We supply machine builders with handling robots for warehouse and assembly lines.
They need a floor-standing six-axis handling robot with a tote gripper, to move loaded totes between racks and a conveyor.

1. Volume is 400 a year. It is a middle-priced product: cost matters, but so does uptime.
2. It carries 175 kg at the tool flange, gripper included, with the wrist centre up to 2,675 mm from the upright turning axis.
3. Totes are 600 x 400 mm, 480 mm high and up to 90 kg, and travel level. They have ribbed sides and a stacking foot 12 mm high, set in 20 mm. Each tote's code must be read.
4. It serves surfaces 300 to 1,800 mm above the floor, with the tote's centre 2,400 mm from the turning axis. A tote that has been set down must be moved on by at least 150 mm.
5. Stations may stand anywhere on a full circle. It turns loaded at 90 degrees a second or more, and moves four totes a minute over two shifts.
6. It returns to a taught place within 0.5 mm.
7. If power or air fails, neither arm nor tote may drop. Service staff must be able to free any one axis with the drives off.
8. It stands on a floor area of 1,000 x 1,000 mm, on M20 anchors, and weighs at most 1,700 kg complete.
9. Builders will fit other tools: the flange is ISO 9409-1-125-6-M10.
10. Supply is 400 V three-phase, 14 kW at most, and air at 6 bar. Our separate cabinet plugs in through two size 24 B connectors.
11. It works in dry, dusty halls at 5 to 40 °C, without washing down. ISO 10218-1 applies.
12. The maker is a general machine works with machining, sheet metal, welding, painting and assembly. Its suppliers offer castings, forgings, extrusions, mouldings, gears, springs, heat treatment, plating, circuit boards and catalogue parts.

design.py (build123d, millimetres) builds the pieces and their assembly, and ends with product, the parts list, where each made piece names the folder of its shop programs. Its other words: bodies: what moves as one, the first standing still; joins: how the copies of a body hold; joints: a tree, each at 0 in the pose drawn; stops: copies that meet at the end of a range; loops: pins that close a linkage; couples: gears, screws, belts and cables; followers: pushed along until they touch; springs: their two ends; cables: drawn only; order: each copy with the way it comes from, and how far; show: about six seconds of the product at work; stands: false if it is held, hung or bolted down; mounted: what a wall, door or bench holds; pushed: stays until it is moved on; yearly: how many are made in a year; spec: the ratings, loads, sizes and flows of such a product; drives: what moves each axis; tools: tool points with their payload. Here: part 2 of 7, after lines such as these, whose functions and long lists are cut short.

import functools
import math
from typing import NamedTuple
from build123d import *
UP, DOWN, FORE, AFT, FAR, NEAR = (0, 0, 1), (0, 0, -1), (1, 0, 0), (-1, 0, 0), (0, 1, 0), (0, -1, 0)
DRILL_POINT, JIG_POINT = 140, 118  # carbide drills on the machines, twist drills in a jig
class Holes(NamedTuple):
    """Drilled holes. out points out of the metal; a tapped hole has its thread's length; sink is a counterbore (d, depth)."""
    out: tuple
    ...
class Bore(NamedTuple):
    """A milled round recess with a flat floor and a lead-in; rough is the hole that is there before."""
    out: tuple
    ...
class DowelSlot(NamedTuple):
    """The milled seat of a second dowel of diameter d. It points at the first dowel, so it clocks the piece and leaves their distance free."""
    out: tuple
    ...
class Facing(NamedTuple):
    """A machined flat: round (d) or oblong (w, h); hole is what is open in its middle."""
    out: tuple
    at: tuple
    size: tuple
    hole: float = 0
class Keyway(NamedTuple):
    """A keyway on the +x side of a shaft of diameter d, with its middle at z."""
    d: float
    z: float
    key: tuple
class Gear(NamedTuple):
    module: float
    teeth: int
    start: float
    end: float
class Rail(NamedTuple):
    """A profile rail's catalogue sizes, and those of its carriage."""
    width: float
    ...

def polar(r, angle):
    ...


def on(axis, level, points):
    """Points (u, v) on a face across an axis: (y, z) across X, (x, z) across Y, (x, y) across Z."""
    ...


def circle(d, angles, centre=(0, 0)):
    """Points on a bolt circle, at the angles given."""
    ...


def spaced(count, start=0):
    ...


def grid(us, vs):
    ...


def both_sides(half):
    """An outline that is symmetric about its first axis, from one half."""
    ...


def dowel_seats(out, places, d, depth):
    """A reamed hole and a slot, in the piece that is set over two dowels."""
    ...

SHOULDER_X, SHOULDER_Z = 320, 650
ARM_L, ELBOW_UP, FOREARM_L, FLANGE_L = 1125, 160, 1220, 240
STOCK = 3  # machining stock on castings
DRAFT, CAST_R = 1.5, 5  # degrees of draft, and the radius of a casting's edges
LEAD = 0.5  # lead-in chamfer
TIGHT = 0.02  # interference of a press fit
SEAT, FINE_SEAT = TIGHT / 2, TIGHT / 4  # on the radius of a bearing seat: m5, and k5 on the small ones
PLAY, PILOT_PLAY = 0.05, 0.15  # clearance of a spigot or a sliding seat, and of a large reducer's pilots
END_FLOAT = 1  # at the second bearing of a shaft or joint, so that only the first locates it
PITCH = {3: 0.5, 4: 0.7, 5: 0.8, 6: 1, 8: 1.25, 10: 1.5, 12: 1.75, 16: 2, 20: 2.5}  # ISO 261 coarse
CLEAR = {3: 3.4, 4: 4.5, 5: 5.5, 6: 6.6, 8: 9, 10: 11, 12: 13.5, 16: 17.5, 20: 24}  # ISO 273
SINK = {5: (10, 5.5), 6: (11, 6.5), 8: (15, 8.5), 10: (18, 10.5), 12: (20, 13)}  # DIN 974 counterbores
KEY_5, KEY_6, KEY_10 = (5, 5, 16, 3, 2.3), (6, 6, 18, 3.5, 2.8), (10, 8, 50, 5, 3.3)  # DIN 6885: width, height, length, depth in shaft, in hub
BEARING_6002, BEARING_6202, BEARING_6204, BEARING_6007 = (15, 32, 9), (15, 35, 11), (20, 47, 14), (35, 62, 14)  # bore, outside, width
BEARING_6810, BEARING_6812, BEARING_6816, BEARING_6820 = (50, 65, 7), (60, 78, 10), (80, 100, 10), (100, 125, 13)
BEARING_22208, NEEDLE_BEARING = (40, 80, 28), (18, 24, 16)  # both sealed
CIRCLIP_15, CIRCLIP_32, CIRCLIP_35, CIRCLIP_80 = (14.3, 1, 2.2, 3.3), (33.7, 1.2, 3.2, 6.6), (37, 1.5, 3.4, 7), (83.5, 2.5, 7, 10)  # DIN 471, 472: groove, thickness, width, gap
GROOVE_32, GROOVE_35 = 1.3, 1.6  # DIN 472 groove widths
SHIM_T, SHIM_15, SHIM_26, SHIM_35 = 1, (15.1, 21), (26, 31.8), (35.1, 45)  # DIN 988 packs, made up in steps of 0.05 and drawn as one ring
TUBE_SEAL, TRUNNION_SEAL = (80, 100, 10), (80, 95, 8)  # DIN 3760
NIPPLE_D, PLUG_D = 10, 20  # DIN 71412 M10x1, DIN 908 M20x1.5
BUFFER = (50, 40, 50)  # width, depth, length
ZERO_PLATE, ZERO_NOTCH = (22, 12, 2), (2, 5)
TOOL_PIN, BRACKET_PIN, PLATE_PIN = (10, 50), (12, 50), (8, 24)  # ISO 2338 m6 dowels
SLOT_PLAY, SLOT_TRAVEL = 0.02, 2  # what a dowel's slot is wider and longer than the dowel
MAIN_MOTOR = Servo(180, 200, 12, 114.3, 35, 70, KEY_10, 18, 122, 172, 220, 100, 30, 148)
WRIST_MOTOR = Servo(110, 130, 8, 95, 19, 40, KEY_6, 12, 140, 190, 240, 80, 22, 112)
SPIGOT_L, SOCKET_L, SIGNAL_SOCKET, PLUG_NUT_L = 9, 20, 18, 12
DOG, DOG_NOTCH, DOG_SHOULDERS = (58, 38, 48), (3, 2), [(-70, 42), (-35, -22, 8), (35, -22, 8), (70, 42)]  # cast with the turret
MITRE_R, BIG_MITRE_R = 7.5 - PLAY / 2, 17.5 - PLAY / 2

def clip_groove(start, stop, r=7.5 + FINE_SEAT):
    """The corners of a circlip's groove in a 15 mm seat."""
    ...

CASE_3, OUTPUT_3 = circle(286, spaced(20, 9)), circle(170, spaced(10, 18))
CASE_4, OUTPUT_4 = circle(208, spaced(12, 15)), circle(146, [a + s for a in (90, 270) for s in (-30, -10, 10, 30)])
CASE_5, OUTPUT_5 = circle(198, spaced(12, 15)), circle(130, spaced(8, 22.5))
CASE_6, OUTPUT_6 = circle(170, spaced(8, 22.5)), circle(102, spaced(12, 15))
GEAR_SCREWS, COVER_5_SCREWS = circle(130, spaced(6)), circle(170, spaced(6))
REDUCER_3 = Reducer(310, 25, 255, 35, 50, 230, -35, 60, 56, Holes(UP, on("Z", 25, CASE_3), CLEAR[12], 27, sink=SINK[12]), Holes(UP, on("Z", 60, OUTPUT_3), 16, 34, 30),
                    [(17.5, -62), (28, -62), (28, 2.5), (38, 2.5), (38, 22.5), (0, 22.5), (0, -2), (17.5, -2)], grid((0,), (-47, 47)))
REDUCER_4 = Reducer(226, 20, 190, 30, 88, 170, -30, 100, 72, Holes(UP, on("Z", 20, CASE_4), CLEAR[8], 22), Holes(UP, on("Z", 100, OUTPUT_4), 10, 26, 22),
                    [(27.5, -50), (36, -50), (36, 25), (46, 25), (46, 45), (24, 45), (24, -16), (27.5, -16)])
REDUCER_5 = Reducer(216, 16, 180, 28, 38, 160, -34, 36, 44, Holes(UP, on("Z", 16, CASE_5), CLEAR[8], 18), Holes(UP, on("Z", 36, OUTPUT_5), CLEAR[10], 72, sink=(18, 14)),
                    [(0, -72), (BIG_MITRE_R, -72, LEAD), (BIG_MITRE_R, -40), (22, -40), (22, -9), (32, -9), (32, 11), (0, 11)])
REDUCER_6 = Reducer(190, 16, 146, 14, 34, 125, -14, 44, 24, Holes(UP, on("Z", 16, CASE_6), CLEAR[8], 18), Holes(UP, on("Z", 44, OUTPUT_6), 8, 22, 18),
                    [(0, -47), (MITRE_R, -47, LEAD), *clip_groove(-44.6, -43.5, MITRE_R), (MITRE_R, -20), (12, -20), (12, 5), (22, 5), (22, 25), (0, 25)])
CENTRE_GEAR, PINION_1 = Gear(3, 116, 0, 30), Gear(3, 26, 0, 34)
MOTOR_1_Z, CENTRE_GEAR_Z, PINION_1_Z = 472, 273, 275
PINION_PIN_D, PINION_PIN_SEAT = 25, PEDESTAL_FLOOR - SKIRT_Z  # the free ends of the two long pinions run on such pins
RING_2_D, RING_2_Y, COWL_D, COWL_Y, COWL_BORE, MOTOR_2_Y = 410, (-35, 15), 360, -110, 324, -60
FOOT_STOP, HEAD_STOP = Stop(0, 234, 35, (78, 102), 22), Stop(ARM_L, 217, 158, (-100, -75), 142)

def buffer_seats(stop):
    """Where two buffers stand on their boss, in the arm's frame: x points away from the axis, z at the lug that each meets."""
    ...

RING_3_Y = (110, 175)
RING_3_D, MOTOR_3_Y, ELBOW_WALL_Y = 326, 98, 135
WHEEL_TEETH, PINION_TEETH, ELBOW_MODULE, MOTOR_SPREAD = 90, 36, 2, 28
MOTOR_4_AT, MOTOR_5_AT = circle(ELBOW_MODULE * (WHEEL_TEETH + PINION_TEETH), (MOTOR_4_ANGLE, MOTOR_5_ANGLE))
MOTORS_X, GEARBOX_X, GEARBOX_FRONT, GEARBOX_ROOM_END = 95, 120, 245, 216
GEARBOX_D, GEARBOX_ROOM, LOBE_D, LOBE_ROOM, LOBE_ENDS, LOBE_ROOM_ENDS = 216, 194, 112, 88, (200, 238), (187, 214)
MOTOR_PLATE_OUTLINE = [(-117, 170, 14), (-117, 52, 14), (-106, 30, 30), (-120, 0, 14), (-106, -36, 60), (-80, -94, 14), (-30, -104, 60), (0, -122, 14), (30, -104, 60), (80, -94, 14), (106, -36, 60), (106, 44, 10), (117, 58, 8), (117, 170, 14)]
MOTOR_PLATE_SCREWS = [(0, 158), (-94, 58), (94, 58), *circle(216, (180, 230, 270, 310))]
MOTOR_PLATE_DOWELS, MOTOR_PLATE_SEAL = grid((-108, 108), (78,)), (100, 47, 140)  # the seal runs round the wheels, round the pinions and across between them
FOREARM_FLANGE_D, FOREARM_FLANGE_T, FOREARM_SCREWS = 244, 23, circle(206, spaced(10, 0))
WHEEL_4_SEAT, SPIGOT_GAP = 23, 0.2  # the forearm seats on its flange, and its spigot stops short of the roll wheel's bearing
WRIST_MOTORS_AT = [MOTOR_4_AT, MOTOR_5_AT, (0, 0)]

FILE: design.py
ELBOW_CUTS = [
    Facing(FAR, (0, RING_3_Y[1], 0), (RING_3_D + 4,), REDUCER_3.pilot - 2 * STOCK),
    Bore(FAR, (0, RING_3_Y[1], 0), REDUCER_3.pilot, REDUCER_3.pilot_l + 1, REDUCER_3.pilot - 2 * STOCK),
    CASE_3_TAPS := Holes(FAR, on("Y", RING_3_Y[1], CASE_3), 12, RING_3_Y[1] - RING_3_Y[0] + 1, 28),
    Facing(NEAR, (0, MOTOR_3_Y, 0), (176, 176), MAIN_MOTOR.spigot - 2 * STOCK),
    Bore(NEAR, (0, MOTOR_3_Y, 0), MAIN_MOTOR.spigot, SPIGOT_L + 1, MAIN_MOTOR.spigot - 2 * STOCK),
    Holes(NEAR, on("Y", MOTOR_3_Y, circle(MAIN_MOTOR.circle, spaced(4, 45))), 12, 29, 24),
    Facing(FORE, (GEARBOX_FRONT, 0, ELBOW_UP), (FOREARM_FLANGE_D + 4,), 94),
    Bore(FORE, (GEARBOX_FRONT, 0, ELBOW_UP), BEARING_6816[1], WHEEL_4_SEAT, 94),
    Holes(FORE, on("X", GEARBOX_FRONT, [(u, ELBOW_UP + v) for u, v in FOREARM_SCREWS]), 12, 25, 21),
    MOTOR_PLATE_TAPS := Holes(AFT, on("X", GEARBOX_X, [(u, ELBOW_UP + v) for u, v in MOTOR_PLATE_SCREWS]), 8, 18, 16),
    PLATE_PIN_SEATS := Holes(AFT, on("X", GEARBOX_X, [(u, ELBOW_UP + v) for u, v in MOTOR_PLATE_DOWELS]), PLATE_PIN[0], 14, reamed=True),
    NIPPLE_4_TAP := Holes(NEAR, [(165, -GEARBOX_D / 2 - 1, ELBOW_UP + 20)], NIPPLE_D, 20, 16, (18, 3), 1),
    OUTLET_4_TAP := Holes(UP, [(190, MOTOR_4_AT[0], ELBOW_UP + MOTOR_4_AT[1] + LOBE_D / 2 - 1)], NIPPLE_D, 15, 13, pitch=1),
    NIPPLE_3_TAP := Holes(NEAR, [(0, RING_3_Y[0], -108)], NIPPLE_D, 25, 12, pitch=1),
    PINION_4_SEAT := Holes(AFT, [(LOBE_ROOM_ENDS[1], MOTOR_4_AT[0], ELBOW_UP + MOTOR_4_AT[1])], PINION_PIN_D, PINION_PIN_SEAT + 1, reamed=True, point=JIG_POINT),
]
MOTOR_PLATE_T = GEARBOX_X - MOTORS_X
MOTOR_PLATE_CUTS = [  # the plate's z runs forward from the motors' face; x is to the far side, y up
    *[Bore(DOWN, (*at, 0), WRIST_MOTOR.spigot, SPIGOT_L + 1) for at in WRIST_MOTORS_AT],
    *[Bore(UP, (*at, MOTOR_PLATE_T), 84, MOTOR_PLATE_T - SPIGOT_L - 0.5, lead=0) for at in WRIST_MOTORS_AT[:2]],
    Bore(UP, (0, 0, MOTOR_PLATE_T), BEARING_6812[1], BEARING_6812[2]),
    Bore(UP, (0, 0, MOTOR_PLATE_T - BEARING_6812[2]), 72, 5.5, lead=0),
    Holes(DOWN, on("Z", 0, [p for at in WRIST_MOTORS_AT for p in circle(WRIST_MOTOR.circle, spaced(4, 45), at)]), 8, 20, 16),
    MOTOR_PLATE_HOLES := Holes(DOWN, on("Z", 0, MOTOR_PLATE_SCREWS), CLEAR[8], MOTOR_PLATE_T + 1, sink=SINK[8]),
    *dowel_seats(UP, on("Z", MOTOR_PLATE_T, MOTOR_PLATE_DOWELS), PLATE_PIN[0], 14),
    TRUNK_CLIP_TAP := Holes(FAR, [(86, MOTOR_PLATE_OUTLINE[0][1], MOTOR_PLATE_T / 2)], 8, 17, 14),
]

# ---------------------------------------------------------------- wrist drive in the elbow and forearm; profiles are (r, z, chamfer)
PINIONS_X, WHEEL_5_X, WHEEL_4_X = 106, 110, 190
SHAFT_4_X, SHAFT_5_X, SHAFT_6_X = (276, 878), (244, FOREARM_L - 38 - BEARING_6202[2]), (215, FOREARM_L - 11)
PINION_4, PINION_5 = Gear(ELBOW_MODULE, PINION_TEETH, 82, 106), Gear(ELBOW_MODULE, PINION_TEETH, 22, 46)
WHEEL_4, WHEEL_5 = Gear(ELBOW_MODULE, WHEEL_TEETH, 0, 20), Gear(ELBOW_MODULE, WHEEL_TEETH, 20, 40)


def tip_r(gear):
    return gear.module * (gear.teeth + 2) / 2


def pinion_blank(gear, bore, hub, grip, bearing=None):
    """Beyond the key its bore is relieved; a long pinion takes a bearing in its free end."""
    mouth = [(bore / 2 + 4, gear.end, LEAD)]
    if bearing:
        r, floor = bearing[1] / 2 - SEAT, gear.end - bearing[2]
        mouth = list(dict.fromkeys([(r, gear.end, LEAD), (r, floor), (bearing[1] / 2 - 2, floor), (bearing[1] / 2 - 2, floor - 3), (bore / 2 + 4, floor - 3)]))
    return [(bore / 2, 0, LEAD), (hub / 2, 0, LEAD), (hub / 2, gear.start), (tip_r(gear), gear.start), (tip_r(gear), gear.end), *mouth, (bore / 2 + 4, grip), (bore / 2, grip)]


PINION_1_L = MOTOR_1_Z - SPIGOT_L - 3 - PINION_1_Z
PINION_1 = PINION_1._replace(start=PINION_1_L - PINION_1.end, end=PINION_1_L)
PINION_1_BLANK, PINION_4_BLANK = pinion_blank(PINION_1, MAIN_MOTOR.shaft, 60, 60, BEARING_6204), pinion_blank(PINION_4, WRIST_MOTOR.shaft, 38, 32, BEARING_6204)
PINION_5_BLANK = pinion_blank(PINION_5, WRIST_MOTOR.shaft, 38, 32)
PINION_1_KEYWAY, PINION_KEYWAY = (MAIN_MOTOR.shaft, KEY_10, 0, 60), (WRIST_MOTOR.shaft, KEY_6, 0, 32)  # bore, key, from, to
WHEEL_4_KEYWAY, WHEEL_5_KEYWAY = (55, KEY_6, 84, 114), (35, KEY_6, 132, 162)
PINION_1_GRUB = Holes(AFT, [(-30, 0, 28)], 8, 19, 17)
PINION_GRUB = Holes(AFT, [(-19, 0, 12)], 6, 15, 13)
CENTRE_GEAR_BLANK = [(75, 0, LEAD), (tip_r(CENTRE_GEAR), 0), (tip_r(CENTRE_GEAR), 30), (54, 30), (54, 43, LEAD), (50 + SEAT, 43), (50 + SEAT, 56, LEAD), (43, 56, LEAD), (43, 3, LEAD), (75, 3)]
CENTRE_GEAR_CUTS = [
    CENTRE_GEAR_HOLES := Holes(UP, on("Z", 30, GEAR_SCREWS), CLEAR[8], 29, sink=SINK[8]),
    LIFTING_TAPS := Holes(UP, on("Z", 30, circle(290, spaced(4, 22.5))), 8, 35, 33),  # for eye bolts
    *(CENTRE_GEAR_WINDOWS := [Bore(UP, (*p, 30), 66, 30.5, lead=0) for p in circle(240, spaced(8))]),
]
HUB_SEAT, SHAFT_LEAD = WHEEL_4_X - WHEEL_5_X, 2  # where the bend wheel's hub runs in the roll wheel; the lead-in of the long shafts
WHEEL_5_BLANK = [(21, 0, LEAD), (30 + SEAT, 0, LEAD), (30 + SEAT, 10), (33, 10), (33, 20), (tip_r(WHEEL_5), 20), (tip_r(WHEEL_5), 40), (27, 40), (27, HUB_SEAT - 0.5), (BEARING_6810[0] / 2, HUB_SEAT - 0.5),
                 (BEARING_6810[0] / 2, HUB_SEAT + 9, LEAD), (24, HUB_SEAT + 9), (24, 162, LEAD), (17.5, 162, 1), (17.5, 132), (21, 132)]
WHEEL_4_BLANK = [(BEARING_6810[1] / 2 - SEAT, 0, LEAD), (tip_r(WHEEL_4), 0), (tip_r(WHEEL_4), 20), (43, 20), (43, 32), (40 + SEAT, 32), (40 + SEAT, 44, LEAD), (36, 44), (36, 114, LEAD), (27.5, 114, 1), (27.5, 84), (31, 84),
                 (31, BEARING_6810[2]), (BEARING_6810[1] / 2 - SEAT, BEARING_6810[2])]
COUPLING_L, COUPLING_D, COUPLING_GRIP, SHAFT_6_D = 137, 32, 32, NEEDLE_BEARING[0]
COUPLING = [(WRIST_MOTOR.shaft / 2, 0, LEAD), (COUPLING_D / 2, 0, LEAD), (COUPLING_D / 2, COUPLING_L, LEAD), (SHAFT_6_D / 2, COUPLING_L, LEAD), (SHAFT_6_D / 2, COUPLING_GRIP), (WRIST_MOTOR.shaft / 2, COUPLING_GRIP)]
COUPLING_GRUB = Holes(AFT, [(-COUPLING_D / 2, 0, COUPLING_L - 14)], 6, 12, 10)
SEAT_L, SHAFT_4_FLOAT = 28, 1  # the outer shaft floats on its keys between wheel and reducer, which takes up 0.7 of tolerance and 0.1 of warming
SHAFT_4_L, SHAFT_5_L, SHAFT_6_L = (end - start for start, end in (SHAFT_4_X, SHAFT_5_X, SHAFT_6_X))
SHAFT_4_SHOULDER = SHAFT_4_L - SEAT_L - SHAFT_4_FLOAT
SHAFT_4 = [(22, 0, LEAD), (27.5 - PLAY / 2, 0, SHAFT_LEAD), (27.5 - PLAY / 2, SEAT_L), (30, SEAT_L), (30, SHAFT_4_SHOULDER), (27.5 - PLAY / 2, SHAFT_4_SHOULDER), (27.5 - PLAY / 2, SHAFT_4_L, SHAFT_LEAD), (22, SHAFT_4_L, LEAD)]
SHAFT_5_BORE, SHAFT_5_NOSE, SHAFT_6_NOSE = 11, 35, 38
SHAFT_5_SHOULDER = SEAT_L + END_FLOAT  # the bearing in the wrist locates the middle shaft, whose tail slides on its key in the bend wheel
# Each needle bearing slips into its own end of the middle shaft, and is pressed for its width only, to a shoulder. Between them the centre shaft spans 733: it whirls above 4100 rpm, and runs at 3000.
NEEDLE_DEPTH, NEEDLE_RELIEF = 105, 24.5
NEEDLE_SEAT = [(NEEDLE_RELIEF / 2, 0, 1), (NEEDLE_RELIEF / 2, NEEDLE_DEPTH - NEEDLE_BEARING[2] - 1), (NEEDLE_BEARING[1] / 2, NEEDLE_DEPTH - NEEDLE_BEARING[2]), (NEEDLE_BEARING[1] / 2, NEEDLE_DEPTH), (SHAFT_5_BORE, NEEDLE_DEPTH)]
NEEDLES_Z = (NEEDLE_DEPTH - NEEDLE_BEARING[2], SHAFT_5_L - NEEDLE_DEPTH)
SHAFT_5 = [*reversed(NEEDLE_SEAT), (17.5 - PLAY / 2, 0, SHAFT_LEAD), (17.5 - PLAY / 2, SHAFT_5_SHOULDER), (20, SHAFT_5_SHOULDER), (20, SHAFT_5_L - SHAFT_5_NOSE), (17.5 + SEAT, SHAFT_5_L - SHAFT_5_NOSE), (17.5 + SEAT, SHAFT_5_L, LEAD),
           *[(r, SHAFT_5_L - z, *chamfer) for r, z, *chamfer in NEEDLE_SEAT]]
SHAFT_6_GROOVE = (SHAFT_6_L - 3.5, SHAFT_6_L - 2.4)
SHAFT_6 = [(0, 0), (SHAFT_6_D / 2 - PLAY / 2, 0, LEAD), (SHAFT_6_D / 2 - PLAY / 2, SEAT_L), (SHAFT_6_D / 2, SEAT_L), (SHAFT_6_D / 2, SHAFT_6_L - SHAFT_6_NOSE, LEAD), (7.5 + FINE_SEAT, SHAFT_6_L - SHAFT_6_NOSE),
           *clip_groove(*SHAFT_6_GROOVE), (7.5 + FINE_SEAT, SHAFT_6_L, LEAD), (0, SHAFT_6_L)]
SHAFT_4_KEYS = [Keyway(55, SEAT_L / 2, KEY_6), Keyway(55, SHAFT_4_L - SEAT_L / 2, KEY_6)]
SHAFT_5_KEYS = [Keyway(35, SEAT_L / 2, KEY_6), Keyway(35, SHAFT_5_L - 10.5, KEY_6)]
SHAFT_6_KEYS = [Keyway(SHAFT_6_D, SEAT_L / 2, KEY_6), Keyway(15, SHAFT_6_L - 15, KEY_5)]

# ---------------------------------------------------------------- forearm; z runs forward from the elbow's axis
BELL_X, BELL_D, TUBE_D, TUBE_WALL = 900, 250, 156, 9
FOREARM_NOSE = GEARBOX_FRONT - WHEEL_4_SEAT + BEARING_6816[2] + SPIGOT_GAP
FOREARM_FACE = GEARBOX_FRONT + FOREARM_FLANGE_T
FOREARM_OUTSIDE = [(FOREARM_FLANGE_D / 2 - 1, FOREARM_FACE + 2), (90, FOREARM_FACE + 4, 3), (88, FOREARM_FACE + 20, 30), (TUBE_D / 2, FOREARM_FACE + 50, 80), (TUBE_D / 2, 826, 30), (BELL_D / 2 - 3, 850, 22), (BELL_D / 2, BELL_X + STOCK)]
FOREARM_INSIDE = [(44, FOREARM_NOSE - STOCK), (44, FOREARM_FACE - 8, 6), (TUBE_D / 2 - TUBE_WALL, FOREARM_FACE + 30, 40), (TUBE_D / 2 - TUBE_WALL, 834, 30), (REDUCER_4.pilot / 2 - STOCK, 856, 12), (REDUCER_4.pilot / 2 - STOCK, BELL_X + STOCK)]
FOREARM_SPIGOT, FOREARM_MOUTH, FOREARM_SPOTS = BEARING_6816[1] / 2 - PLAY / 2, 46.5, 186
FOREARM_TURNED = [(FOREARM_MOUTH, FOREARM_NOSE), (FOREARM_SPIGOT, FOREARM_NOSE, LEAD), (FOREARM_SPIGOT, GEARBOX_FRONT), (BELL_D / 2 + 1, GEARBOX_FRONT), (BELL_D / 2 + 1, BELL_X), (REDUCER_4.pilot / 2, BELL_X, 1),
                  (REDUCER_4.pilot / 2, BELL_X - REDUCER_4.pilot_l - 1), (40, BELL_X - REDUCER_4.pilot_l - 1), (40, GEARBOX_FRONT), (FOREARM_MOUTH, GEARBOX_FRONT)]  # what the lathe leaves of the casting
FOREARM_PAD = (443, 56, 36, TUBE_D / 2 + 7)  # place, length, width, top
FOREARM_CUTS = [
    FOREARM_HOLES := Holes(UP, on("Z", FOREARM_FACE, FOREARM_SCREWS), CLEAR[12], FOREARM_FLANGE_T + 2),
    Holes(UP, on("Z", BELL_X, CASE_4), 8, 22, 18),
    Holes(FAR, on("Y", FOREARM_PAD[3], grid((0,), (FOREARM_PAD[0] - 15, FOREARM_PAD[0] + 15))), 6, 11, 8),
    FOREARM_CLIP_TAP := Holes(FORE, [(FOREARM_PAD[3], 0, FOREARM_PAD[0])], 8, 23, 20),  # in a like pad on the far side
]
GLAND_AT, BRACKET_SHEET, BRACKET_SCREWS = (-118, 98), 4, (3, 4)  # it lies under two of the forearm's screws
CABLE_BRACKET = [(-40, 40), (-114, 46, 20), (-158, 80, 24), (-144, 140, 24), (-84, 140, 20), (-14, 122, 10), (-15, 60)]

# ---------------------------------------------------------------- wrist body; z runs forward from the wrist's centre, x to the far side
SHROUD_Z, WRIST_SEAT, WRIST_SHOULDER, WRIST_NOSE = BELL_X + 2 - FOREARM_L, BELL_X + REDUCER_4.front - FOREARM_L, -190, 62
WRIST_OUTSIDE = [(BELL_D / 2, SHROUD_Z - STOCK), (BELL_D / 2 - 1, -286, 80), (112, -225, 80), (104, WRIST_SHOULDER + STOCK, 10), (58, WRIST_SHOULDER + STOCK + 2, 6), (55, -165, 30), (53, -84, 60), (60, -52, 60), (60, WRIST_NOSE - 14, 14), (56, WRIST_NOSE)]
WRIST_INSIDE = [(116, SHROUD_Z - STOCK), (116, -288, 3), (101, -284, 6), (99, WRIST_SEAT - 6, 4), (40, WRIST_SEAT - 6, 4), (40, -120, 20), (28, -100, 10), (28, -67), (47, -67), (47, WRIST_NOSE)]
BEVEL_ROOM, WRIST_FAR, WRIST_NEAR, SIDE_BORE, TRUNNION_BORE, TRUNNION_BOSS = 100, 76, 62, 97, 46, 84
TRUNNION_SCREWS, WRIST_SPOTS = circle(62, spaced(6, 30)), 128
PILOT_RIM = (170, 3)  # round the output of reducer 5, which it centres
WRIST_CUTS = [
    WRIST_HOLES := Holes(DOWN, on("Z", WRIST_SEAT, OUTPUT_4), CLEAR[10], WRIST_SHOULDER - WRIST_SEAT + 2),
    Facing(FORE, (WRIST_FAR + PILOT_RIM[1], 0, 0), (PILOT_RIM[0] + 4,), SIDE_BORE - 2 * STOCK),
    Bore(FORE, (WRIST_FAR + PILOT_RIM[1], 0, 0), REDUCER_5.output, PILOT_RIM[1], SIDE_BORE - 2 * STOCK),
    Bore(FORE, (WRIST_FAR, 0, 0), SIDE_BORE, 68, SIDE_BORE - 2 * STOCK),
    Holes(FORE, on("X", WRIST_FAR, OUTPUT_5), 10, 22, 18),
    Facing(AFT, (-WRIST_NEAR, 0, 0), (TRUNNION_BOSS + 4,), TRUNNION_BORE - 2 * STOCK),
    Bore(AFT, (-WRIST_NEAR, 0, 0), TRUNNION_BORE, 22, TRUNNION_BORE - 2 * STOCK),
    Holes(AFT, on("X", -WRIST_NEAR, TRUNNION_SCREWS), 6, 13, 10),
    *(WRIST_PORTS := [Holes(out, [(0, 60 * out[1], -10)], NIPPLE_D, 14, 12, pitch=1) for out in (FAR, NEAR)]),  # grease in and out
]
END_CAP = (BEVEL_ROOM, 10)
BIG_MITRE, SMALL_MITRE = (3, 30, 16, 69, 35, 60, 44), (2, 20, 9, 37, 15, 26, 20)  # module, teeth, face, apex to back, bore, hub, boss
# Each mitre gear stands on a shim, chosen by gauge to give the mounting distance marked on it. Under a small gear's circlip a second shim makes up the rest; a set screw keeps each large gear.
MITRE_BACK, SMALL_SEAT = -BIG_MITRE[3] - SHIM_T, SMALL_MITRE[3] + SHIM_T
MITRE_CLIP, MITRE_GRUB = 22.5, Holes(AFT, [(-BIG_MITRE[5] / 2, 0, 10)], 8, 15, 14)
MITRE_GROOVE = BIG_MITRE[3] - SMALL_SEAT  # a circlip in the large gear's nose holds the centre shaft's bearing against the end of the middle shaft
MITRE_NOSE = [(BIG_MITRE[6] / 2, MITRE_GROOVE + 5, LEAD), (BIG_MITRE[4] / 2, MITRE_GROOVE + 5, LEAD), (BIG_MITRE[4] / 2, MITRE_GROOVE + GROOVE_35), (CIRCLIP_35[0] / 2, MITRE_GROOVE + GROOVE_35),
              (CIRCLIP_35[0] / 2, MITRE_GROOVE), (BIG_MITRE[4] / 2, MITRE_GROOVE)]
WRIST_TURNED = [(REDUCER_4.output / 2, WRIST_SEAT), (REDUCER_4.output / 2, WRIST_SEAT - 5), (REDUCER_4.output / 2 + 2, WRIST_SEAT - 7), (REDUCER_4.output / 2 + 2, SHROUD_Z), (BELL_D / 2 + 1, SHROUD_Z), (BELL_D / 2 + 1, PILOT_RIM[0] / 2 + 1),
                (BEVEL_ROOM / 2 + 1, PILOT_RIM[0] / 2 + 1), (BEVEL_ROOM / 2 + 1, WRIST_NOSE), (BEVEL_ROOM / 2, WRIST_NOSE - 1), (BEVEL_ROOM / 2, MITRE_BACK), (BEARING_6007[1] / 2 - SEAT, MITRE_BACK, 1), (BEARING_6007[1] / 2 - SEAT, MITRE_BACK - BEARING_6007[2]), (20, MITRE_BACK - BEARING_6007[2]), (20, WRIST_SEAT)]  # what the lathe leaves of the casting

# ---------------------------------------------------------------- tilting housing; x runs from axis 5 to the flange
CHEEK_FAR, CHEEK_NEAR, CHEEK_D, SPUR = (80, 110), (-93, -66), 224, Gear(2, 30, 7, 23)
IDLER_X = SPUR.module * SPUR.teeth
CROSS_X, CASE_6_X, NOSE_CLEARANCE = 2 * IDLER_X, 178, 88
SIDE_RADII = (70, 56)  # of the near cheek and its cover, round the two cross shafts
TILT_OUTSIDE = [(0, NOSE_CLEARANCE), (40, NOSE_CLEARANCE, 8), (96, 132, 14), (96, CASE_6_X + STOCK), (0, CASE_6_X + STOCK)]
TILT_INSIDE = [(0, 96), (36, 96, 6), (36, 146, 6), (REDUCER_6.pilot / 2 - STOCK, 152, 6), (REDUCER_6.pilot / 2 - STOCK, CASE_6_X + STOCK), (0, CASE_6_X + STOCK)]
TILT_BRIDGE = both_sides([(NOSE_CLEARANCE + 1, 30, 6), (128, 54, 8), (150, 50, 8)])
SIDE_SCREWS = circle(122, (90, 135, 180, 225, 270)) + grid((IDLER_X,), (-54, 54)) + circle(94, (-90, -30, 30, 90), (CROSS_X, 0))
CHEEK_BORE = 88
TILT_CUTS = [
    Facing(FAR, (0, CHEEK_FAR[1], 0), (CHEEK_D + 4,), REDUCER_5.pilot - 2 * STOCK),
    Bore(FAR, (0, CHEEK_FAR[1], 0), REDUCER_5.pilot, 31, REDUCER_5.pilot - 2 * STOCK),
    Holes(FAR, on("Y", CHEEK_FAR[1], CASE_5), 8, 31, 27),
    Facing(NEAR, (56, CHEEK_NEAR[0], 0), (256, 146)),
    Bore(NEAR, (0, CHEEK_NEAR[0], 0), BEARING_6816[1] - TIGHT, 13, CHEEK_BORE),
    TRUNNION_SEAL_SEAT := Bore(NEAR, (0, CHEEK_NEAR[0] + 13, 0), TRUNNION_SEAL[1], TRUNNION_SEAL[2] + 2, CHEEK_BORE, LEAD),
    Bore(NEAR, (CROSS_X, CHEEK_NEAR[0], 0), BEARING_6002[1], 55),
    Bore(NEAR, (CROSS_X, -38, 0), 28, 8, lead=0),
    Holes(NEAR, [(IDLER_X, CHEEK_NEAR[0], 0)], 10, 20, reamed=True),
    Holes(NEAR, on("Y", CHEEK_NEAR[0], SIDE_SCREWS), 5, 16, 13),
    Facing(FORE, (CASE_6_X, 0, 0), (196,), REDUCER_6.pilot - 2 * STOCK),
    Bore(FORE, (CASE_6_X, 0, 0), REDUCER_6.pilot, REDUCER_6.pilot_l + 1, REDUCER_6.pilot - 2 * STOCK),
    Holes(FORE, on("X", CASE_6_X, CASE_6), 8, 30, 26),
    *(TILT_PORTS := [Holes(out, [(140, 0, 96 * out[2])], NIPPLE_D, 62, 12, pitch=1) for out in (UP, DOWN)]),  # grease in and out
]
# across the wrist z runs outward on the near side, from the wrist's centre plane
CLIP_Z = 90
TRUNNION_COLLAR = CLIP_Z + END_FLOAT  # the cheek's bearing slides on the trunnion, as reducer 5 locates the tilting housing
TRUNNION = [(14, 36, LEAD), (TRUNNION_BORE / 2 - PLAY / 2, 36, LEAD), (TRUNNION_BORE / 2 - PLAY / 2, WRIST_NEAR), (40, WRIST_NEAR, 1.5), (40, TRUNNION_COLLAR), (43, TRUNNION_COLLAR), (43, 94, LEAD), (16, 94, LEAD),
            (16, CLIP_Z + GROOVE_32), (CIRCLIP_32[0] / 2, CLIP_Z + GROOVE_32), (CIRCLIP_32[0] / 2, CLIP_Z), (16, CLIP_Z), (16, 38), (14, 38)]
TRUNNION_HOLES = Holes(UP, on("Z", 94, TRUNNION_SCREWS), CLEAR[6], 34, sink=(11, 10))
CROSS_R = 7.5 + FINE_SEAT
CROSS_GROOVES = ((13.4, 14.5), (113, 114.1))
CROSS_COLLAR = (SMALL_SEAT + BEARING_6002[2], CLIP_Z - SHIM_T - BEARING_6002[2])  # a shim under the bore's circlip takes up the bearings' end float
CROSS_SHAFT = [(0, 11), (MITRE_R, 11, LEAD), *clip_groove(*CROSS_GROOVES[0], MITRE_R), (MITRE_R, SMALL_MITRE[3]), (CROSS_R, SMALL_SEAT), (CROSS_R, CROSS_COLLAR[0]), (10, CROSS_COLLAR[0]), (10, CROSS_COLLAR[1]),
               (CROSS_R, CROSS_COLLAR[1]), *clip_groove(*CROSS_GROOVES[1]), (CROSS_R, 116.5, LEAD), (0, 116.5)]
CROSS_KEYS = [Keyway(15, 26, KEY_5), Keyway(15, 102, KEY_5)]
SPUR_BLANK = [(7.5, -SHIM_T, LEAD), (11, -SHIM_T), (11, SPUR.start), (tip_r(SPUR), SPUR.start), (tip_r(SPUR), SPUR.end), (7.5, SPUR.end, LEAD)]
SPUR_KEYWAY = (15, KEY_5, -SHIM_T, SPUR.end)
IDLER_BLANK = [(16 - FINE_SEAT, SPUR.start, LEAD), (tip_r(SPUR), SPUR.start), (tip_r(SPUR), SPUR.end), (14, SPUR.end), (14, SPUR.start + 12), (16 - FINE_SEAT, SPUR.start + 12)]
IDLER_PIN = [(0, 77), (5 + TIGHT, 77, LEAD), (5 + TIGHT, 93), (9.5, 93), (9.5, 100), (7.5, 100), (7.5, 109), (CIRCLIP_15[0] / 2, 109), (CIRCLIP_15[0] / 2, 110.1), (7.5, 110.1), (7.5, 112.5, LEAD), (0, 112.5)]
SIDE_COVER_T, SIDE_POCKET, SIDE_POCKET_RADII, SIDE_SEAL_RADII, SIDE_CHAMFER = 32, 26, (50, 36), (54.5, 40.5), 3
SIDE_COVER_HOLES = Holes(UP, on("Z", SIDE_COVER_T, SIDE_SCREWS), CLEAR[5], SIDE_COVER_T + 1, sink=(10, 8))
SIDE_FLANK = math.degrees(math.acos((SIDE_RADII[0] - SIDE_RADII[1]) / CROSS_X))
SIDE_PORTS = [Holes((*polar(1, a), 0), [tuple(Vector(SIDE_RADII[0], -math.copysign(24, a), SIDE_POCKET / 2).rotate(Axis.Z, a))], NIPPLE_D, 23, 12, pitch=1)
              for a in (SIDE_FLANK, -SIDE_FLANK)]  # grease in and out
REDUCER_COVER = [(78, 0, LEAD), (90, 0, LEAD), (90, 5, LEAD), (78, 5), (66, 14), (0, 14), (0, 9), (64, 9)]
REDUCER_COVER_HOLES = Holes(UP, on("Z", 5, COVER_5_SCREWS), CLEAR[5], 6)
FLANGE_T = FLANGE_L - CASE_6_X - REDUCER_6.front
TOOL_SCREWS, TOOL_DOWEL, TOOL_PILOT = circle(125, spaced(6, 0)), circle(125, (30,)), 80  # ISO 9409-1-125-6-M10

TOOL_FLANGE = [(REDUCER_6.output / 2, -3, LEAD), (80, -3, 1), (80, FLANGE_T, 1), (TOOL_PILOT / 2, FLANGE_T, LEAD), (TOOL_PILOT / 2, FLANGE_T - 8), (0, FLANGE_T - 8), (0, 0), (REDUCER_6.output / 2, 0)]
TOOL_FLANGE_CUTS = [
    FLANGE_HOLES := Holes(UP, on("Z", FLANGE_T, OUTPUT_6), CLEAR[8], FLANGE_T + 2, sink=SINK[8]),
    Holes(UP, on("Z", FLANGE_T, TOOL_SCREWS), 10, FLANGE_T + 7, FLANGE_T + 6),
    Holes(UP, on("Z", FLANGE_T, TOOL_DOWEL), 10, 12, reamed=True),
    FLANGE_MARK := Holes(NEAR, [(0, -80, 5)], 4, 6),  # the zero of axis 6
]

# ---------------------------------------------------------------- zero marks: out of the metal, the middle of the flat, and the way to the mark that it meets
ZERO_MARKS = {
    "turret": [(UP, (SHOULDER_X, RING_2_Y[1] - 8, SHOULDER_Z + RING_2_D / 2 - 1), FAR)],
    "lower arm": [(NEAR, (0, FOOT_STOP.face + 1, FOOT_STOP.r - 17), DOWN), (NEAR, (8, HEAD_STOP.face + 1, ARM_L - HEAD_STOP.r + 16), UP)],
    "elbow": [(DOWN, (8, HEAD_STOP.face - 7, 2 - RING_3_D / 2), FAR)],
    "forearm": [(AFT, (2 - BELL_D / 2, 0, BELL_X - 7), UP)],
    "wrist": [(AFT, (2 - BELL_D / 2, 0, SHROUD_Z + 7), DOWN), (AFT, (-WRIST_NEAR + 1, 0, -SIDE_RADII[0] - 10), UP)],
    "tilting housing": [(AFT, (1 - SIDE_RADII[0], CHEEK_NEAR[1] - 7, 0), FAR), (FAR, (CASE_6_X - 7, 94.5, 0), FORE)],
}

# ---------------------------------------------------------------- gripper; z is up, 0 at the flange
ADAPTER_T, TOP_T, FRAME_T, BED_T = 30, 15, 10, 12
TOP_Z = -ADAPTER_T - TOP_T  # underside of the top plate
TOP_PILOT, ADAPTER_BORE = 25, 16
ADAPTER = [(ADAPTER_BORE / 2, -ADAPTER_T - 6, LEAD), (TOP_PILOT / 2 - PLAY / 2, -ADAPTER_T - 6, LEAD), (TOP_PILOT / 2 - PLAY / 2, -ADAPTER_T), (80, -ADAPTER_T, 1), (80, 0, 1), (TOOL_PILOT / 2 - PLAY, 0), (TOOL_PILOT / 2 - PLAY, 6, LEAD),
           (ADAPTER_BORE / 2, 6, LEAD)]
ADAPTER_CUTS = [Holes(UP, on("Z", 0, TOOL_SCREWS), CLEAR[10], ADAPTER_T + 2), Holes(UP, on("Z", 0, [(u, -v) for u, v in TOOL_DOWEL]), 10, ADAPTER_T + 3, reamed=True)]
# The seats of beams, rails, carriages and rodless cylinder are milled into frame and jaws after welding, and drilled then. Beams, fork rails and cylinder lie against a flank of their seats
SEAT_DEPTH, SEAT_R, SEAT_SPARE = 2, 10, 4
BEAMS_X, BEAM, BEAM_Z = (230, 590), (40, 820, 48), TOP_Z + SEAT_DEPTH
BEAM_SEATS = [(x + SEAT_SPARE / 2, 0, BEAM[0] + SEAT_SPARE, BEAM[1] + 50) for x in BEAMS_X]
BEAM_POCKETS, BEAM_POCKET = (-255, 0, 255), (28, 224, 24)
TOP_OUTLINE = both_sides([(-432, 190, 8), (150, 190, 40), (195, 422, 8), (265, 422, 8), (300, 215, 30), (520, 215, 30), (555, 422, 8), (635, 422, 8)])
TOP_WINDOWS = [(-255, 0, 290, 260), (305, 0, 94, 280), (515, 0, 94, 280)]
RIB_Y, RIB = 160, [(-415, 0), (560, 0), (560, 8), (120, 48, 300), (-415, 48)]
SIDE_Y, SIDE_X, SIDE_H, SIDE_SLOTS = 165, (-425, 30), 361, (grid((-344, -207, -70), (-173,)), 66, 246)
CROSS_BAR = (-405, -216, 32)  # x, z, height
DECK_PLATE_Z, DECK_PLATE = TOP_Z - SIDE_H - FRAME_T, (-490, 44, 380)
DECK_WINDOWS, BED_WINDOWS = [(-153, 0, 246, 270), (-455, -75, 44, 70), (-363, -20, 94, 200)], [(-153, 0, 246, 96), (-348, 0, 64, 96)]
HANGERS_X, HANGER = (-295, -10), (220, 82)  # the rear one stands midway between two screws of the rails
BED_Z = DECK_PLATE_Z - HANGER[1] - BED_T
BED_SEAT_Z = BED_Z + SEAT_DEPTH
BED_OUTLINE = [(-505, 195, 8), (-505, 40, 8), (-400, 40, 20), (-400, -185, 8), (20, -185, 8), (20, 120, 8), (-390, 120, 20), (-420, 195, 8)]
JAW_RAIL = Rail(23, 22, 60, 6, (11, 9), 40, (104.6, 48, 78.6, 5.5), Holes(UP, on("Z", 40, grid((-25, 25), (-17.5, 17.5))), 6, 8, 8))  # size 25, long; block: length, width, steel, clearance
FORK_RAIL = Rail(20, 17.5, 60, 5, (9.5, 8.5), 30, (77, 44, 50.5, 4.6), Holes(UP, on("Z", 30, grid((-18, 18), (-16, 16))), 5, 6, 6))  # size 20
JAW_RAIL_L, FORK_RAIL_L, JAW_RAIL_Y, FORK_RAIL_AT = 220, 340, 298, (-235, 70)
# A 600 x 400 tote has ribbed sides and a stacking foot that stands 20 in from them and 12 high. The jaws pass it with 22 to spare and stop it at the rear.
# The ledges close in under the step of its foot, and the catches between its ribs; the pads meet it with 10 mm of stroke left, so the cylinders' 1050 N go into it.
# Swung at 100 degrees a second at full reach, 90 kg pull 850 N outward: the pads hold 1260 N (friction 0.6), the ledges 265 N, and the catches back them up.
TOTE_L, TOTE_W = 600, 400
JAW_OPEN, JAW_STROKE, JAW_X, JAW_BOTTOM, JAW_RIB_W, JAW_RIB_T = 250, 50, (138, 626), -618, 90, 8
JAW_TOP = BEAM_Z - BEAM[2] - JAW_RAIL.top
JAW_BAR_Z = JAW_TOP + SEAT_DEPTH - TOP_T
JAW_BAR_SEATS = [(x, 0, JAW_RAIL.block[1] + SEAT_SPARE, JAW_RIB_W + 3 * SEAT_R) for x in BEAMS_X]
JAW_PAD, JAW_PADS_Z, JAW_CATCH_W = (450, 64, 10), (-560, -178), 20
JAW_GRIP = JAW_OPEN - JAW_PAD[2] - TOTE_W / 2
JAW_SLOTS = [(262, -357, 196, 280), (500, -357, 186, 280)]
JAW_RIBS_X = (JAW_X[0] + JAW_RIB_T / 2, sum(JAW_X) / 2, JAW_X[1] - JAW_RIB_T / 2)
JAW_RIB_H = JAW_BAR_Z - JAW_BOTTOM - JAW_RIB_T
LEDGE_W, LEDGE_BEVEL, LEDGE_WINDOWS = 28, (3, 30), (180, 108, 68)  # bevel: its edge's height, angle; the windows let a driver reach the carriages
LEDGE = (JAW_X[1] - JAW_X[0], LEDGE_W + FRAME_T + JAW_RIB_W)
JAW_STOP_W = 80  # how far the stop reaches in: with the jaws open it stands 30 behind each rear corner of the tote
JAW_STOP_SCREWS_Z = (-175, -310, -455, -580)
CARRIAGE_Y = JAW_OPEN + FRAME_T + JAW_RIB_W / 2
CYLINDER = (65.5, 95, 46.5, 16, 8)  # ISO 21287, 50 x 50: square, length, screws apart, rod, rod's shoulder
CYLINDER_X, CYLINDER_Z = sum(BEAMS_X) / 2, TOP_Z - 46
CYLINDER_FACE = JAW_OPEN - JAW_STROKE - CYLINDER[4]
CYLINDER_PLATE = (90, 84, FRAME_T)  # behind the cylinder; a web ties the two plates together, so that the cylinders' pulls cancel in it
CYLINDER_WEB_L = 2 * (CYLINDER_FACE - CYLINDER[1] - CYLINDER_PLATE[2])
# A lever under the rear beam and two like links tie the jaws together: they move equally, and hold the tote on the centre line
LEVER_R, LEVER_W, LINK_L, LINK_W, LINK_T, LINK_PLAY = 50, 30, 280, 28, 10, 0.3
LINK_BUSH, WASHER_8 = (12, 14, LINK_T), (8.4, 16, 1.6)  # ISO 3547, ISO 7089
LINK_COLLAR = (JAW_RAIL.top - SEAT_DEPTH - 2 * LINK_T - 3 * LINK_PLAY) / 3  # beam, lever, link and jaw bar lie one collar apart
LINK_PIN_L = LINK_COLLAR + LINK_T + 2 * LINK_PLAY
LINK_PIN = [(4.25, 0), (10, 0, LEAD), (10, LINK_COLLAR, LEAD), (LINK_BUSH[0] / 2 - PLAY / 2, LINK_COLLAR), (LINK_BUSH[0] / 2 - PLAY / 2, LINK_PIN_L, 0.3), (4.25, LINK_PIN_L)]
LINK_REACH = math.hypot(LEVER_R, CARRIAGE_Y)  # from the lever's pivot to the pin on an open jaw
LEVER_ANGLE = math.degrees(math.acos((LEVER_R ** 2 + LINK_REACH ** 2 - LINK_L ** 2) / (2 * LEVER_R * LINK_REACH)) - math.atan2(CARRIAGE_Y, LEVER_R))
LINK_ANGLE = math.degrees(math.atan2(-CARRIAGE_Y - polar(LEVER_R, LEVER_ANGLE)[1], LEVER_R - polar(LEVER_R, LEVER_ANGLE)[0]))
LEVER_CUTS = [Holes(UP, [(0, 0, LINK_T)], LINK_BUSH[1], LINK_T + 3, reamed=True), Holes(UP, on("Z", LINK_T, grid((LEVER_R, -LEVER_R), (0,))), 8, LINK_T + 6, LINK_T + 3)]
LINK_EYES = Holes(UP, on("Z", LINK_T, grid((0, LINK_L), (0,))), LINK_BUSH[1], LINK_T + 3, reamed=True)
END_STOP = (40, 62, 10)
# Once the tote is set down and the jaws are open, the fork's blade meets its rear wall just above the foot and pushes it 190 on, into the rack or on to the conveyor: 90 kg take 350 N.
# Blade and screw heads stay 13 and 7 above the tote's underside, so the tote is the first to land.
FORK_T, FORK_REAR, FORK_TOP_L, FORK_L, FORK_W, FORK_STROKE = 5, -392, 72, 520, 200, 200
FORK_Z, FORK_TOP = JAW_BOTTOM + JAW_RIB_T + 1 + FORK_T, BED_SEAT_Z - FORK_RAIL.top
FORK_CHEEK = [(FORK_REAR + FORK_T, FORK_Z, 10), (-75, FORK_Z), (-75, FORK_Z + 14), (FORK_REAR + FORK_TOP_L, FORK_TOP - FORK_T), (FORK_REAR + FORK_T, FORK_TOP - FORK_T, 10)]
TOTE_CENTRE = (JAW_X[0] + TOTE_L / 2, 0, -450)
FORK_CARRIAGE_X = FORK_REAR + 45
RODLESS_Y, RODLESS_D, SLIDER, SLIDER_X, RODLESS_ENDS = -150, 50, (70, 66), -300, (60, 20)  # slider: length, width
RODLESS_X = (SLIDER_X - SLIDER[0] / 2 - RODLESS_ENDS[0], SLIDER_X + SLIDER[0] / 2 + FORK_STROKE + RODLESS_ENDS[1])
RODLESS_Z, RODLESS_W, SWITCH_RAIL = BED_SEAT_Z - 58, 62, (12, 16)
BED_SEATS = [*[(FORK_RAIL_AT[0], way * (FORK_RAIL_AT[1] + SEAT_SPARE / 2), FORK_RAIL_L + 2 * SEAT_R, FORK_RAIL.width + SEAT_SPARE) for way in (-1, 1)],
             (sum(RODLESS_X) / 2, RODLESS_Y - SEAT_R, RODLESS_X[1] - RODLESS_X[0] + 4 * SEAT_R, RODLESS_W + 2 * SEAT_R)]
FORK_BEND_R, FORK_ACCESS = 8, 10
FORK_BLADE = [(SLIDER_X - 35, -FORK_W / 2, 8), (SLIDER_X - 35, RODLESS_Y - 33, 8), (SLIDER_X + 35, RODLESS_Y - 33, 8), (SLIDER_X + 60, -FORK_W / 2, 20), (FORK_REAR + FORK_L, -FORK_W / 2, 15), (FORK_REAR + FORK_L, FORK_W / 2, 15)]
VALVE_BLOCK, VALVE_AT = (64, 190, 62), (-452, 85)
READER, READER_AT = (60, 140, 56), (-470, 118)


def rail_holes(rail, length):
    count = int((length - 20) // rail.pitch) + 1
    return [(k - (count - 1) / 2) * rail.pitch for k in range(count)]


BEAM_SCREWS, END_STOP_SCREWS = (-380, -130, 130, 380), (-14, -34)
BEAM_CUTS = [
    Holes(UP, on("Z", 0, grid((0,), BEAM_SCREWS)), 8, 24, 19),
    Holes(DOWN, on("Z", -BEAM[2], [(0, way * JAW_RAIL_Y + u) for way in (-1, 1) for u in rail_holes(JAW_RAIL, JAW_RAIL_L)]), JAW_RAIL.screw, 17, 14),
    *[Holes(out, on("Y", out[1] * BEAM[1] / 2, grid((0,), END_STOP_SCREWS)), 6, 18, 14) for out in (NEAR, FAR)],
    Holes(DOWN, [(0, 0, -BEAM[2])], 8, 18, 15),  # for the lever's pivot
]
RODLESS_SCREWS = grid((RODLESS_X[0] + 10, RODLESS_X[1] - 10), (RODLESS_Y - 20, RODLESS_Y + 20))
SLIDER_SCREWS = grid((SLIDER_X - 20, SLIDER_X + 20), (RODLESS_Y - 20, RODLESS_Y + 20))
VALVE_SCREWS, READER_SCREWS = (grid((x,), (y - 50, y + 50)) for x, y in (VALVE_AT, READER_AT))
FORK_SCREWS = [(FORK_CARRIAGE_X + u, way * FORK_RAIL_AT[1] + v) for way in (-1, 1) for u, v, _ in FORK_RAIL.taps.at]
TOP_CUTS = [
    TOP_HOLES := Holes(DOWN, on("Z", TOP_Z, TOOL_SCREWS), CLEAR[10], TOP_T + 1),
    Holes(DOWN, on("Z", TOP_Z, [(u, -v) for u, v in TOOL_DOWEL]), TOOL_PIN[0], TOP_T + 3, reamed=True),
    TOP_BEAM_HOLES := Holes(UP, on("Z", -ADAPTER_T, grid(BEAMS_X, BEAM_SCREWS)), CLEAR[8], TOP_T + 1),
    Holes(UP, [(0, 0, -ADAPTER_T)], TOP_PILOT, TOP_T + 3, reamed=True),
    TOP_CLIP_TAP := Holes(UP, [(-60, -96, -ADAPTER_T)], 8, TOP_T + 5, TOP_T + 3),
    TOP_FIXTURE_HOLES := Holes(DOWN, on("Z", TOP_Z, both_sides([(180, 200), (275, 230), (545, 230)])), CLEAR[6], TOP_T + 1),  # hold it while it is milled
]
DECK_PLATE_HOLES = Holes(UP, on("Z", DECK_PLATE_Z + FRAME_T, VALVE_SCREWS), CLEAR[6], FRAME_T + 1)
BED_CUTS = [
    Holes(DOWN, on("Z", BED_SEAT_Z, [(FORK_RAIL_AT[0] + u, way * FORK_RAIL_AT[1]) for way in (-1, 1) for u in rail_holes(FORK_RAIL, FORK_RAIL_L)]), FORK_RAIL.screw, BED_T + 4, BED_T + 2),
    Holes(DOWN, on("Z", BED_SEAT_Z, RODLESS_SCREWS), 6, BED_T + 4, BED_T + 2),
    Holes(DOWN, on("Z", BED_Z, READER_SCREWS), 6, BED_T + 4, BED_T + 2),
    BED_FIXTURE_HOLES := Holes(DOWN, on("Z", BED_Z, grid((-370, -200, -45), (-102, 102))), CLEAR[6], BED_T + 1),  # hold it while it is milled
]
JAW_BAR_HOLES = Holes(DOWN, [(x + v, u, 0) for x in BEAMS_X for u, v, _ in JAW_RAIL.taps.at], CLEAR[6], TOP_T + 1)
JAW_BAR_TAPS = Holes(UP, on("Z", TOP_T, grid((BEAMS_X[0] + LEVER_R, BEAMS_X[0] - LEVER_R), (0,))), 8, TOP_T + 6, TOP_T + 3)  # for the link of the near, and of the far jaw
JAW_STOP_TAPS = Holes(AFT, [(JAW_X[0], z, FRAME_T / 2) for z in JAW_STOP_SCREWS_Z], 5, 18, 14)
JAW_STOP_HOLES = Holes(UP, on("Z", JAW_RIB_T, grid((FRAME_T / 2,), JAW_STOP_SCREWS_Z)), CLEAR[5], JAW_RIB_T + 1)
SENSOR_TAP = Holes(UP, [(15 - JAW_STOP_W, JAW_BOTTOM + 38, JAW_RIB_T)], 12, JAW_RIB_T + 5, JAW_RIB_T + 3, pitch=1)
SENSOR_L = 36
JAW_TAB = (80, CYLINDER_Z + 16)  # width, top
# Two gussets lead the rod's 1050 N from the tab into the jaw bar, the rear one over the middle rib. No weld toe at either end of a cylinder sees more than 9 MPa
GUSSETS_X, GUSSET_H = (JAW_RIBS_X[1], 2 * CYLINDER_X - JAW_RIBS_X[1]), JAW_TAB[1] - JAW_BAR_Z - TOP_T
GUSSET = [(0, 0), (70, 0), (70, 6), (10, GUSSET_H), (0, GUSSET_H)]
JAW_TAB_HOLE = Holes(UP, [(CYLINDER_X, CYLINDER_Z, FRAME_T)], CLEAR[10], FRAME_T + 1)
CYLINDER_SCREWS = grid(*[(-CYLINDER[2] / 2, CYLINDER[2] / 2)] * 2)
CYLINDER_HOLES, ROD_END_TAP = Holes(UP, on("Z", 0, CYLINDER_SCREWS), CLEAR[6], CYLINDER[1] + 1, sink=(11, 4)), Holes(UP, [(0, 0, CYLINDER[4] + JAW_STROKE)], 10, 16, 16)
CYLINDER_TAPS = Holes(UP, on("Z", CYLINDER_PLATE[2], CYLINDER_SCREWS), 6, CYLINDER_PLATE[2] + 4, CYLINDER_PLATE[2] + 2)
END_STOP_HOLES = Holes(UP, on("Z", END_STOP[2], grid((0,), END_STOP_SCREWS)), CLEAR[6], END_STOP[2] + 1)
VALVE_TAPS = Holes(UP, on("Z", DECK_PLATE_Z, VALVE_SCREWS), 6, 18, 15)
VALVE_FACE, VALVE_MID, TOOL_PLUG = VALVE_AT[1] - VALVE_BLOCK[1] / 2, DECK_PLATE_Z - VALVE_BLOCK[2] / 2, (12, 8, 17, 32)  # thread and its length, body and its length
VALVE_PORTS = Holes(NEAR, on("Y", VALVE_FACE, [(-450, VALVE_MID + 10), (-468, VALVE_MID - 10)]), TOOL_PLUG[0], 13, 10, pitch=1)  # air; supply and field bus
READER_PORT = Holes(NEAR, [(READER_AT[0], READER_AT[1] - READER[1] / 2, BED_Z - READER[2] / 2)], TOOL_PLUG[0], 11, 10, pitch=1)
READER_HOLES = Holes(DOWN, on("Z", BED_Z - READER[2], READER_SCREWS), CLEAR[6], READER[2] + 1, sink=(11, READER[2] - 8))
RODLESS_HOLES = Holes(DOWN, on("Z", RODLESS_Z - 32, RODLESS_SCREWS), CLEAR[6], BED_SEAT_Z - RODLESS_Z + 33, sink=(11, BED_SEAT_Z - RODLESS_Z + 12))
SLIDER_TAPS = Holes(DOWN, on("Z", FORK_Z, SLIDER_SCREWS), 6, 16, 13)
# Two magnetic switches on each cylinder. A jaw's tell open, and 40 +- 2 of its stroke, so neither a stalled nor an empty jaw reads as a grip; the fork's tell back and out
SWITCH = (24, 10, 6)
SWITCH_HOLE = Holes(UP, [(0, 0, SWITCH[2])], CLEAR[3], SWITCH[2] + 1)
JAW_SWITCH_TAPS = Holes(AFT, on("X", -CYLINDER[0] / 2, [(12, -22.5), (-12, -22.5 - JAW_GRIP)]), 3, 6, 5)
FORK_SWITCH_TAPS = Holes(NEAR, on("Y", RODLESS_Y - RODLESS_W / 2, grid((SLIDER_X, SLIDER_X + FORK_STROKE), (BED_SEAT_Z - 10,))), 3, 6, 5)


# ================================================================ drawing aids
def plan(z):
    return Plane.XY.offset(z)


def side(y):
    return Plane.XZ.offset(-y)


def end(x):
    return Plane.YZ.offset(x)


def facing(out, at):
    """The plane at a point whose z points out of the metal."""
    return Plane(at, FAR if abs(out[0]) == 1 else FORE, out)


def seat(out, at=(0, 0, 0), turn=0):
    """The place of a piece whose z points that way, turned about it."""
    return facing(out, at).location * Rot(0, 0, turn)


def outline(points, chamfered=False):
    """A face through corners (u, v) or (u, v, size): the size rounds the corner, or chamfers it."""
    corners = [Vector(p[0], p[1]) for p in points]
    spans = []
    for k, p in enumerate(points):
        here = corners[k]
        back, onward = (corners[k - 1] - here).normalized(), (corners[(k + 1) % len(points)] - here).normalized()
        half = math.radians(back.get_angle(onward)) / 2
        size = p[2] if len(p) > 2 else 0
        reach = size if chamfered else size / math.tan(half)
        crown = here + (back + onward).normalized() * (size / math.sin(half) - size) if size else here
        spans.append((here + back * reach, crown, here + onward * reach))
    edges = []
    for k, (first, crown, last) in enumerate(spans):
        if first != last:
            edges.append(Edge.make_line(first, last) if chamfered else Edge.make_three_point_arc(first, crown, last))
        edges.append(Edge.make_line(last, spans[(k + 1) % len(spans)][0]))
    face = Face(Wire(edges))
    return face if face.normal_at().Z > 0 else -face


def turned(profile):
    """The half section (r, z, chamfer) of a turned piece, to be revolved about Z."""
    return Plane.XZ * outline(profile, chamfered=True)


def cast_section(profile):
    """The half section (r, z, radius) of a round casting, to be revolved about Z."""
    return Plane.XZ * outline(profile)


def cast_slab(section, thickness, way, radius=CAST_R):
    """A cast wall or lug, with the edges of both its faces rounded."""
    with BuildPart(mode=Mode.PRIVATE) as slab:
        extrude(section, thickness, dir=way)
        fillet(slab.faces().filter_by(Axis((0, 0, 0), way)).edges(), radius)
    return slab.part


def band(inner, outer, start, stop):
    return turned([(inner / 2, start), (outer / 2, start), (outer / 2, stop), (inner / 2, stop)])


def core_diameter(holes):
    """The drill for a hole: d less the pitch if it is tapped."""
    return round((holes.d - (holes.pitch or PITCH[holes.d])) * 20 + 0.01) / 20 if holes.thread else holes.d


def cutters(cut):
    """The metal that a machining feature takes away."""
    if isinstance(cut, Facing):
        place = facing(cut.out, cut.at)
        if len(cut.size) == 1:
            return [Solid.make_cylinder(cut.size[0] / 2, 2 * STOCK, place)]
        return [Solid.make_box(*cut.size, 2 * STOCK, place.shift_origin(place.from_local_coords((-cut.size[0] / 2, -cut.size[1] / 2, 0))))]
    if isinstance(cut, DowelSlot):
        with BuildSketch(Plane(cut.at, Vector(cut.first) - Vector(cut.at), cut.out), mode=Mode.PRIVATE) as slot:
            SlotCenterToCenter(SLOT_TRAVEL, cut.d + SLOT_PLAY)
        return [Solid.extrude(slot.sketch.face(), -cut.depth * Vector(cut.out))]
    r = cut.d / 2
    if isinstance(cut, Bore):
        mouth = [(r, -cut.lead), (r + cut.lead, 0), (r + cut.lead, 0.5)] if cut.lead else [(r, 0.5)]
        profile, places = [(0, -cut.depth), (r, -cut.depth), *mouth, (0, 0.5)], [cut.at]
    else:
        core = core_diameter(cut) / 2
        point = core / math.tan(math.radians(cut.point / 2)) if 2 * core <= 25 else 0  # larger drills are flat
        profile = [(0, -cut.depth - point), (core, -cut.depth)] + ([(core, -cut.thread), (r, -cut.thread)] if cut.thread and cut.thread < cut.depth else [(r, -cut.depth)] * bool(cut.thread))
        profile += [(r, -cut.sink[1]), (cut.sink[0] / 2, -cut.sink[1]), (cut.sink[0] / 2, 6), (0, 6)] if cut.sink else [(r, 0.5), (0, 0.5)]
        places = cut.at
    tool = Solid.revolve(turned(profile), 360, Axis.Z)
    return [facing(cut.out, at).location * tool for at in places]


def machine(cuts):
    """Cuts faces, bores and holes into the part that is being built."""
    for cut in cuts:
        add(cutters(cut), mode=Mode.SUBTRACT)


def zero_seat(mark):
    """The place of a zero plate: its z points out of the metal, its y at the mark that it meets."""
    out, at, way = mark
    return Plane(at, Vector(way).cross(Vector(out)), out).location


def zero_flats(casting):
    """Sinks the flats for a casting's zero plates into the part that is being built."""
    length, width = ZERO_PLATE[0] + 2, ZERO_PLATE[1] + 2
    flat = Pos(-length / 2, -width / 2, 0) * Solid.make_box(length, width + STOCK + 1, STOCK)
    add([zero_seat(mark) * flat for mark in ZERO_MARKS[casting]], mode=Mode.SUBTRACT)


def stop_lug(place, shape, span):
    """The cast lug that a buffer standing at this place meets, between two planes across y."""
    corners = [(place * Pos(u, 0, BUFFER[2] + v)).position for u, v in shape]
    return cast_slab(side(span[0]) * outline([(p.X, p.Z, 3) for p in corners]), span[1] - span[0], FAR, 2)


def stop_boss(stop):
    """The face of the wedge between two buffers."""
    first, second = buffer_seats(stop)
    corners = [(place * Pos(way * BUFFER[0] / 2, 0, 0)).position for place, way in ((first, -1), (first, 1), (second, 1), (second, -1))]
    return side(stop.face) * outline([(p.X, p.Z, 2) for p in corners])


def zero_line(ends):
    """Cuts a zero mark of axis 1 into the part that is being built."""
    start, stop = (Vector(at) for at in ends)
    with BuildSketch(plan(start.Z), mode=Mode.PRIVATE) as line:
        SlotCenterPoint(tuple((start + stop) / 2)[:2], tuple(stop)[:2], DOG_NOTCH[0])
    extrude(line.sketch, DOG_NOTCH[1], both=True, mode=Mode.SUBTRACT)


def shaft_keyways(keyways):
    """Slots with round ends, sunk into a shaft from +x."""
    with BuildPart() as slots:
        for way in keyways:
            with BuildSketch(end(way.d / 2 - way.key[3])):
                with Locations((0, way.z)):
                    SlotOverall(way.key[2], way.key[0], rotation=90)
            extrude(amount=way.key[1])
    return slots.part


def hub_keyway(bore, key, start):
    """The section of a broached keyway, on the +x side of a bore."""
    return plan(start) * outline(both_sides([(0, key[0] / 2), (bore / 2 + key[4], key[0] / 2)]))


def tooth_half_angle(pitch_r, teeth, r, backlash):
    """Half the angle of a 20 degree involute tooth at radius r."""
    pressure = math.radians(20)
    roll = math.acos(min(1, pitch_r * math.cos(pressure) / r))
    return math.pi / (2 * teeth) - backlash / (2 * pitch_r) + math.tan(pressure) - pressure - math.tan(roll) + roll
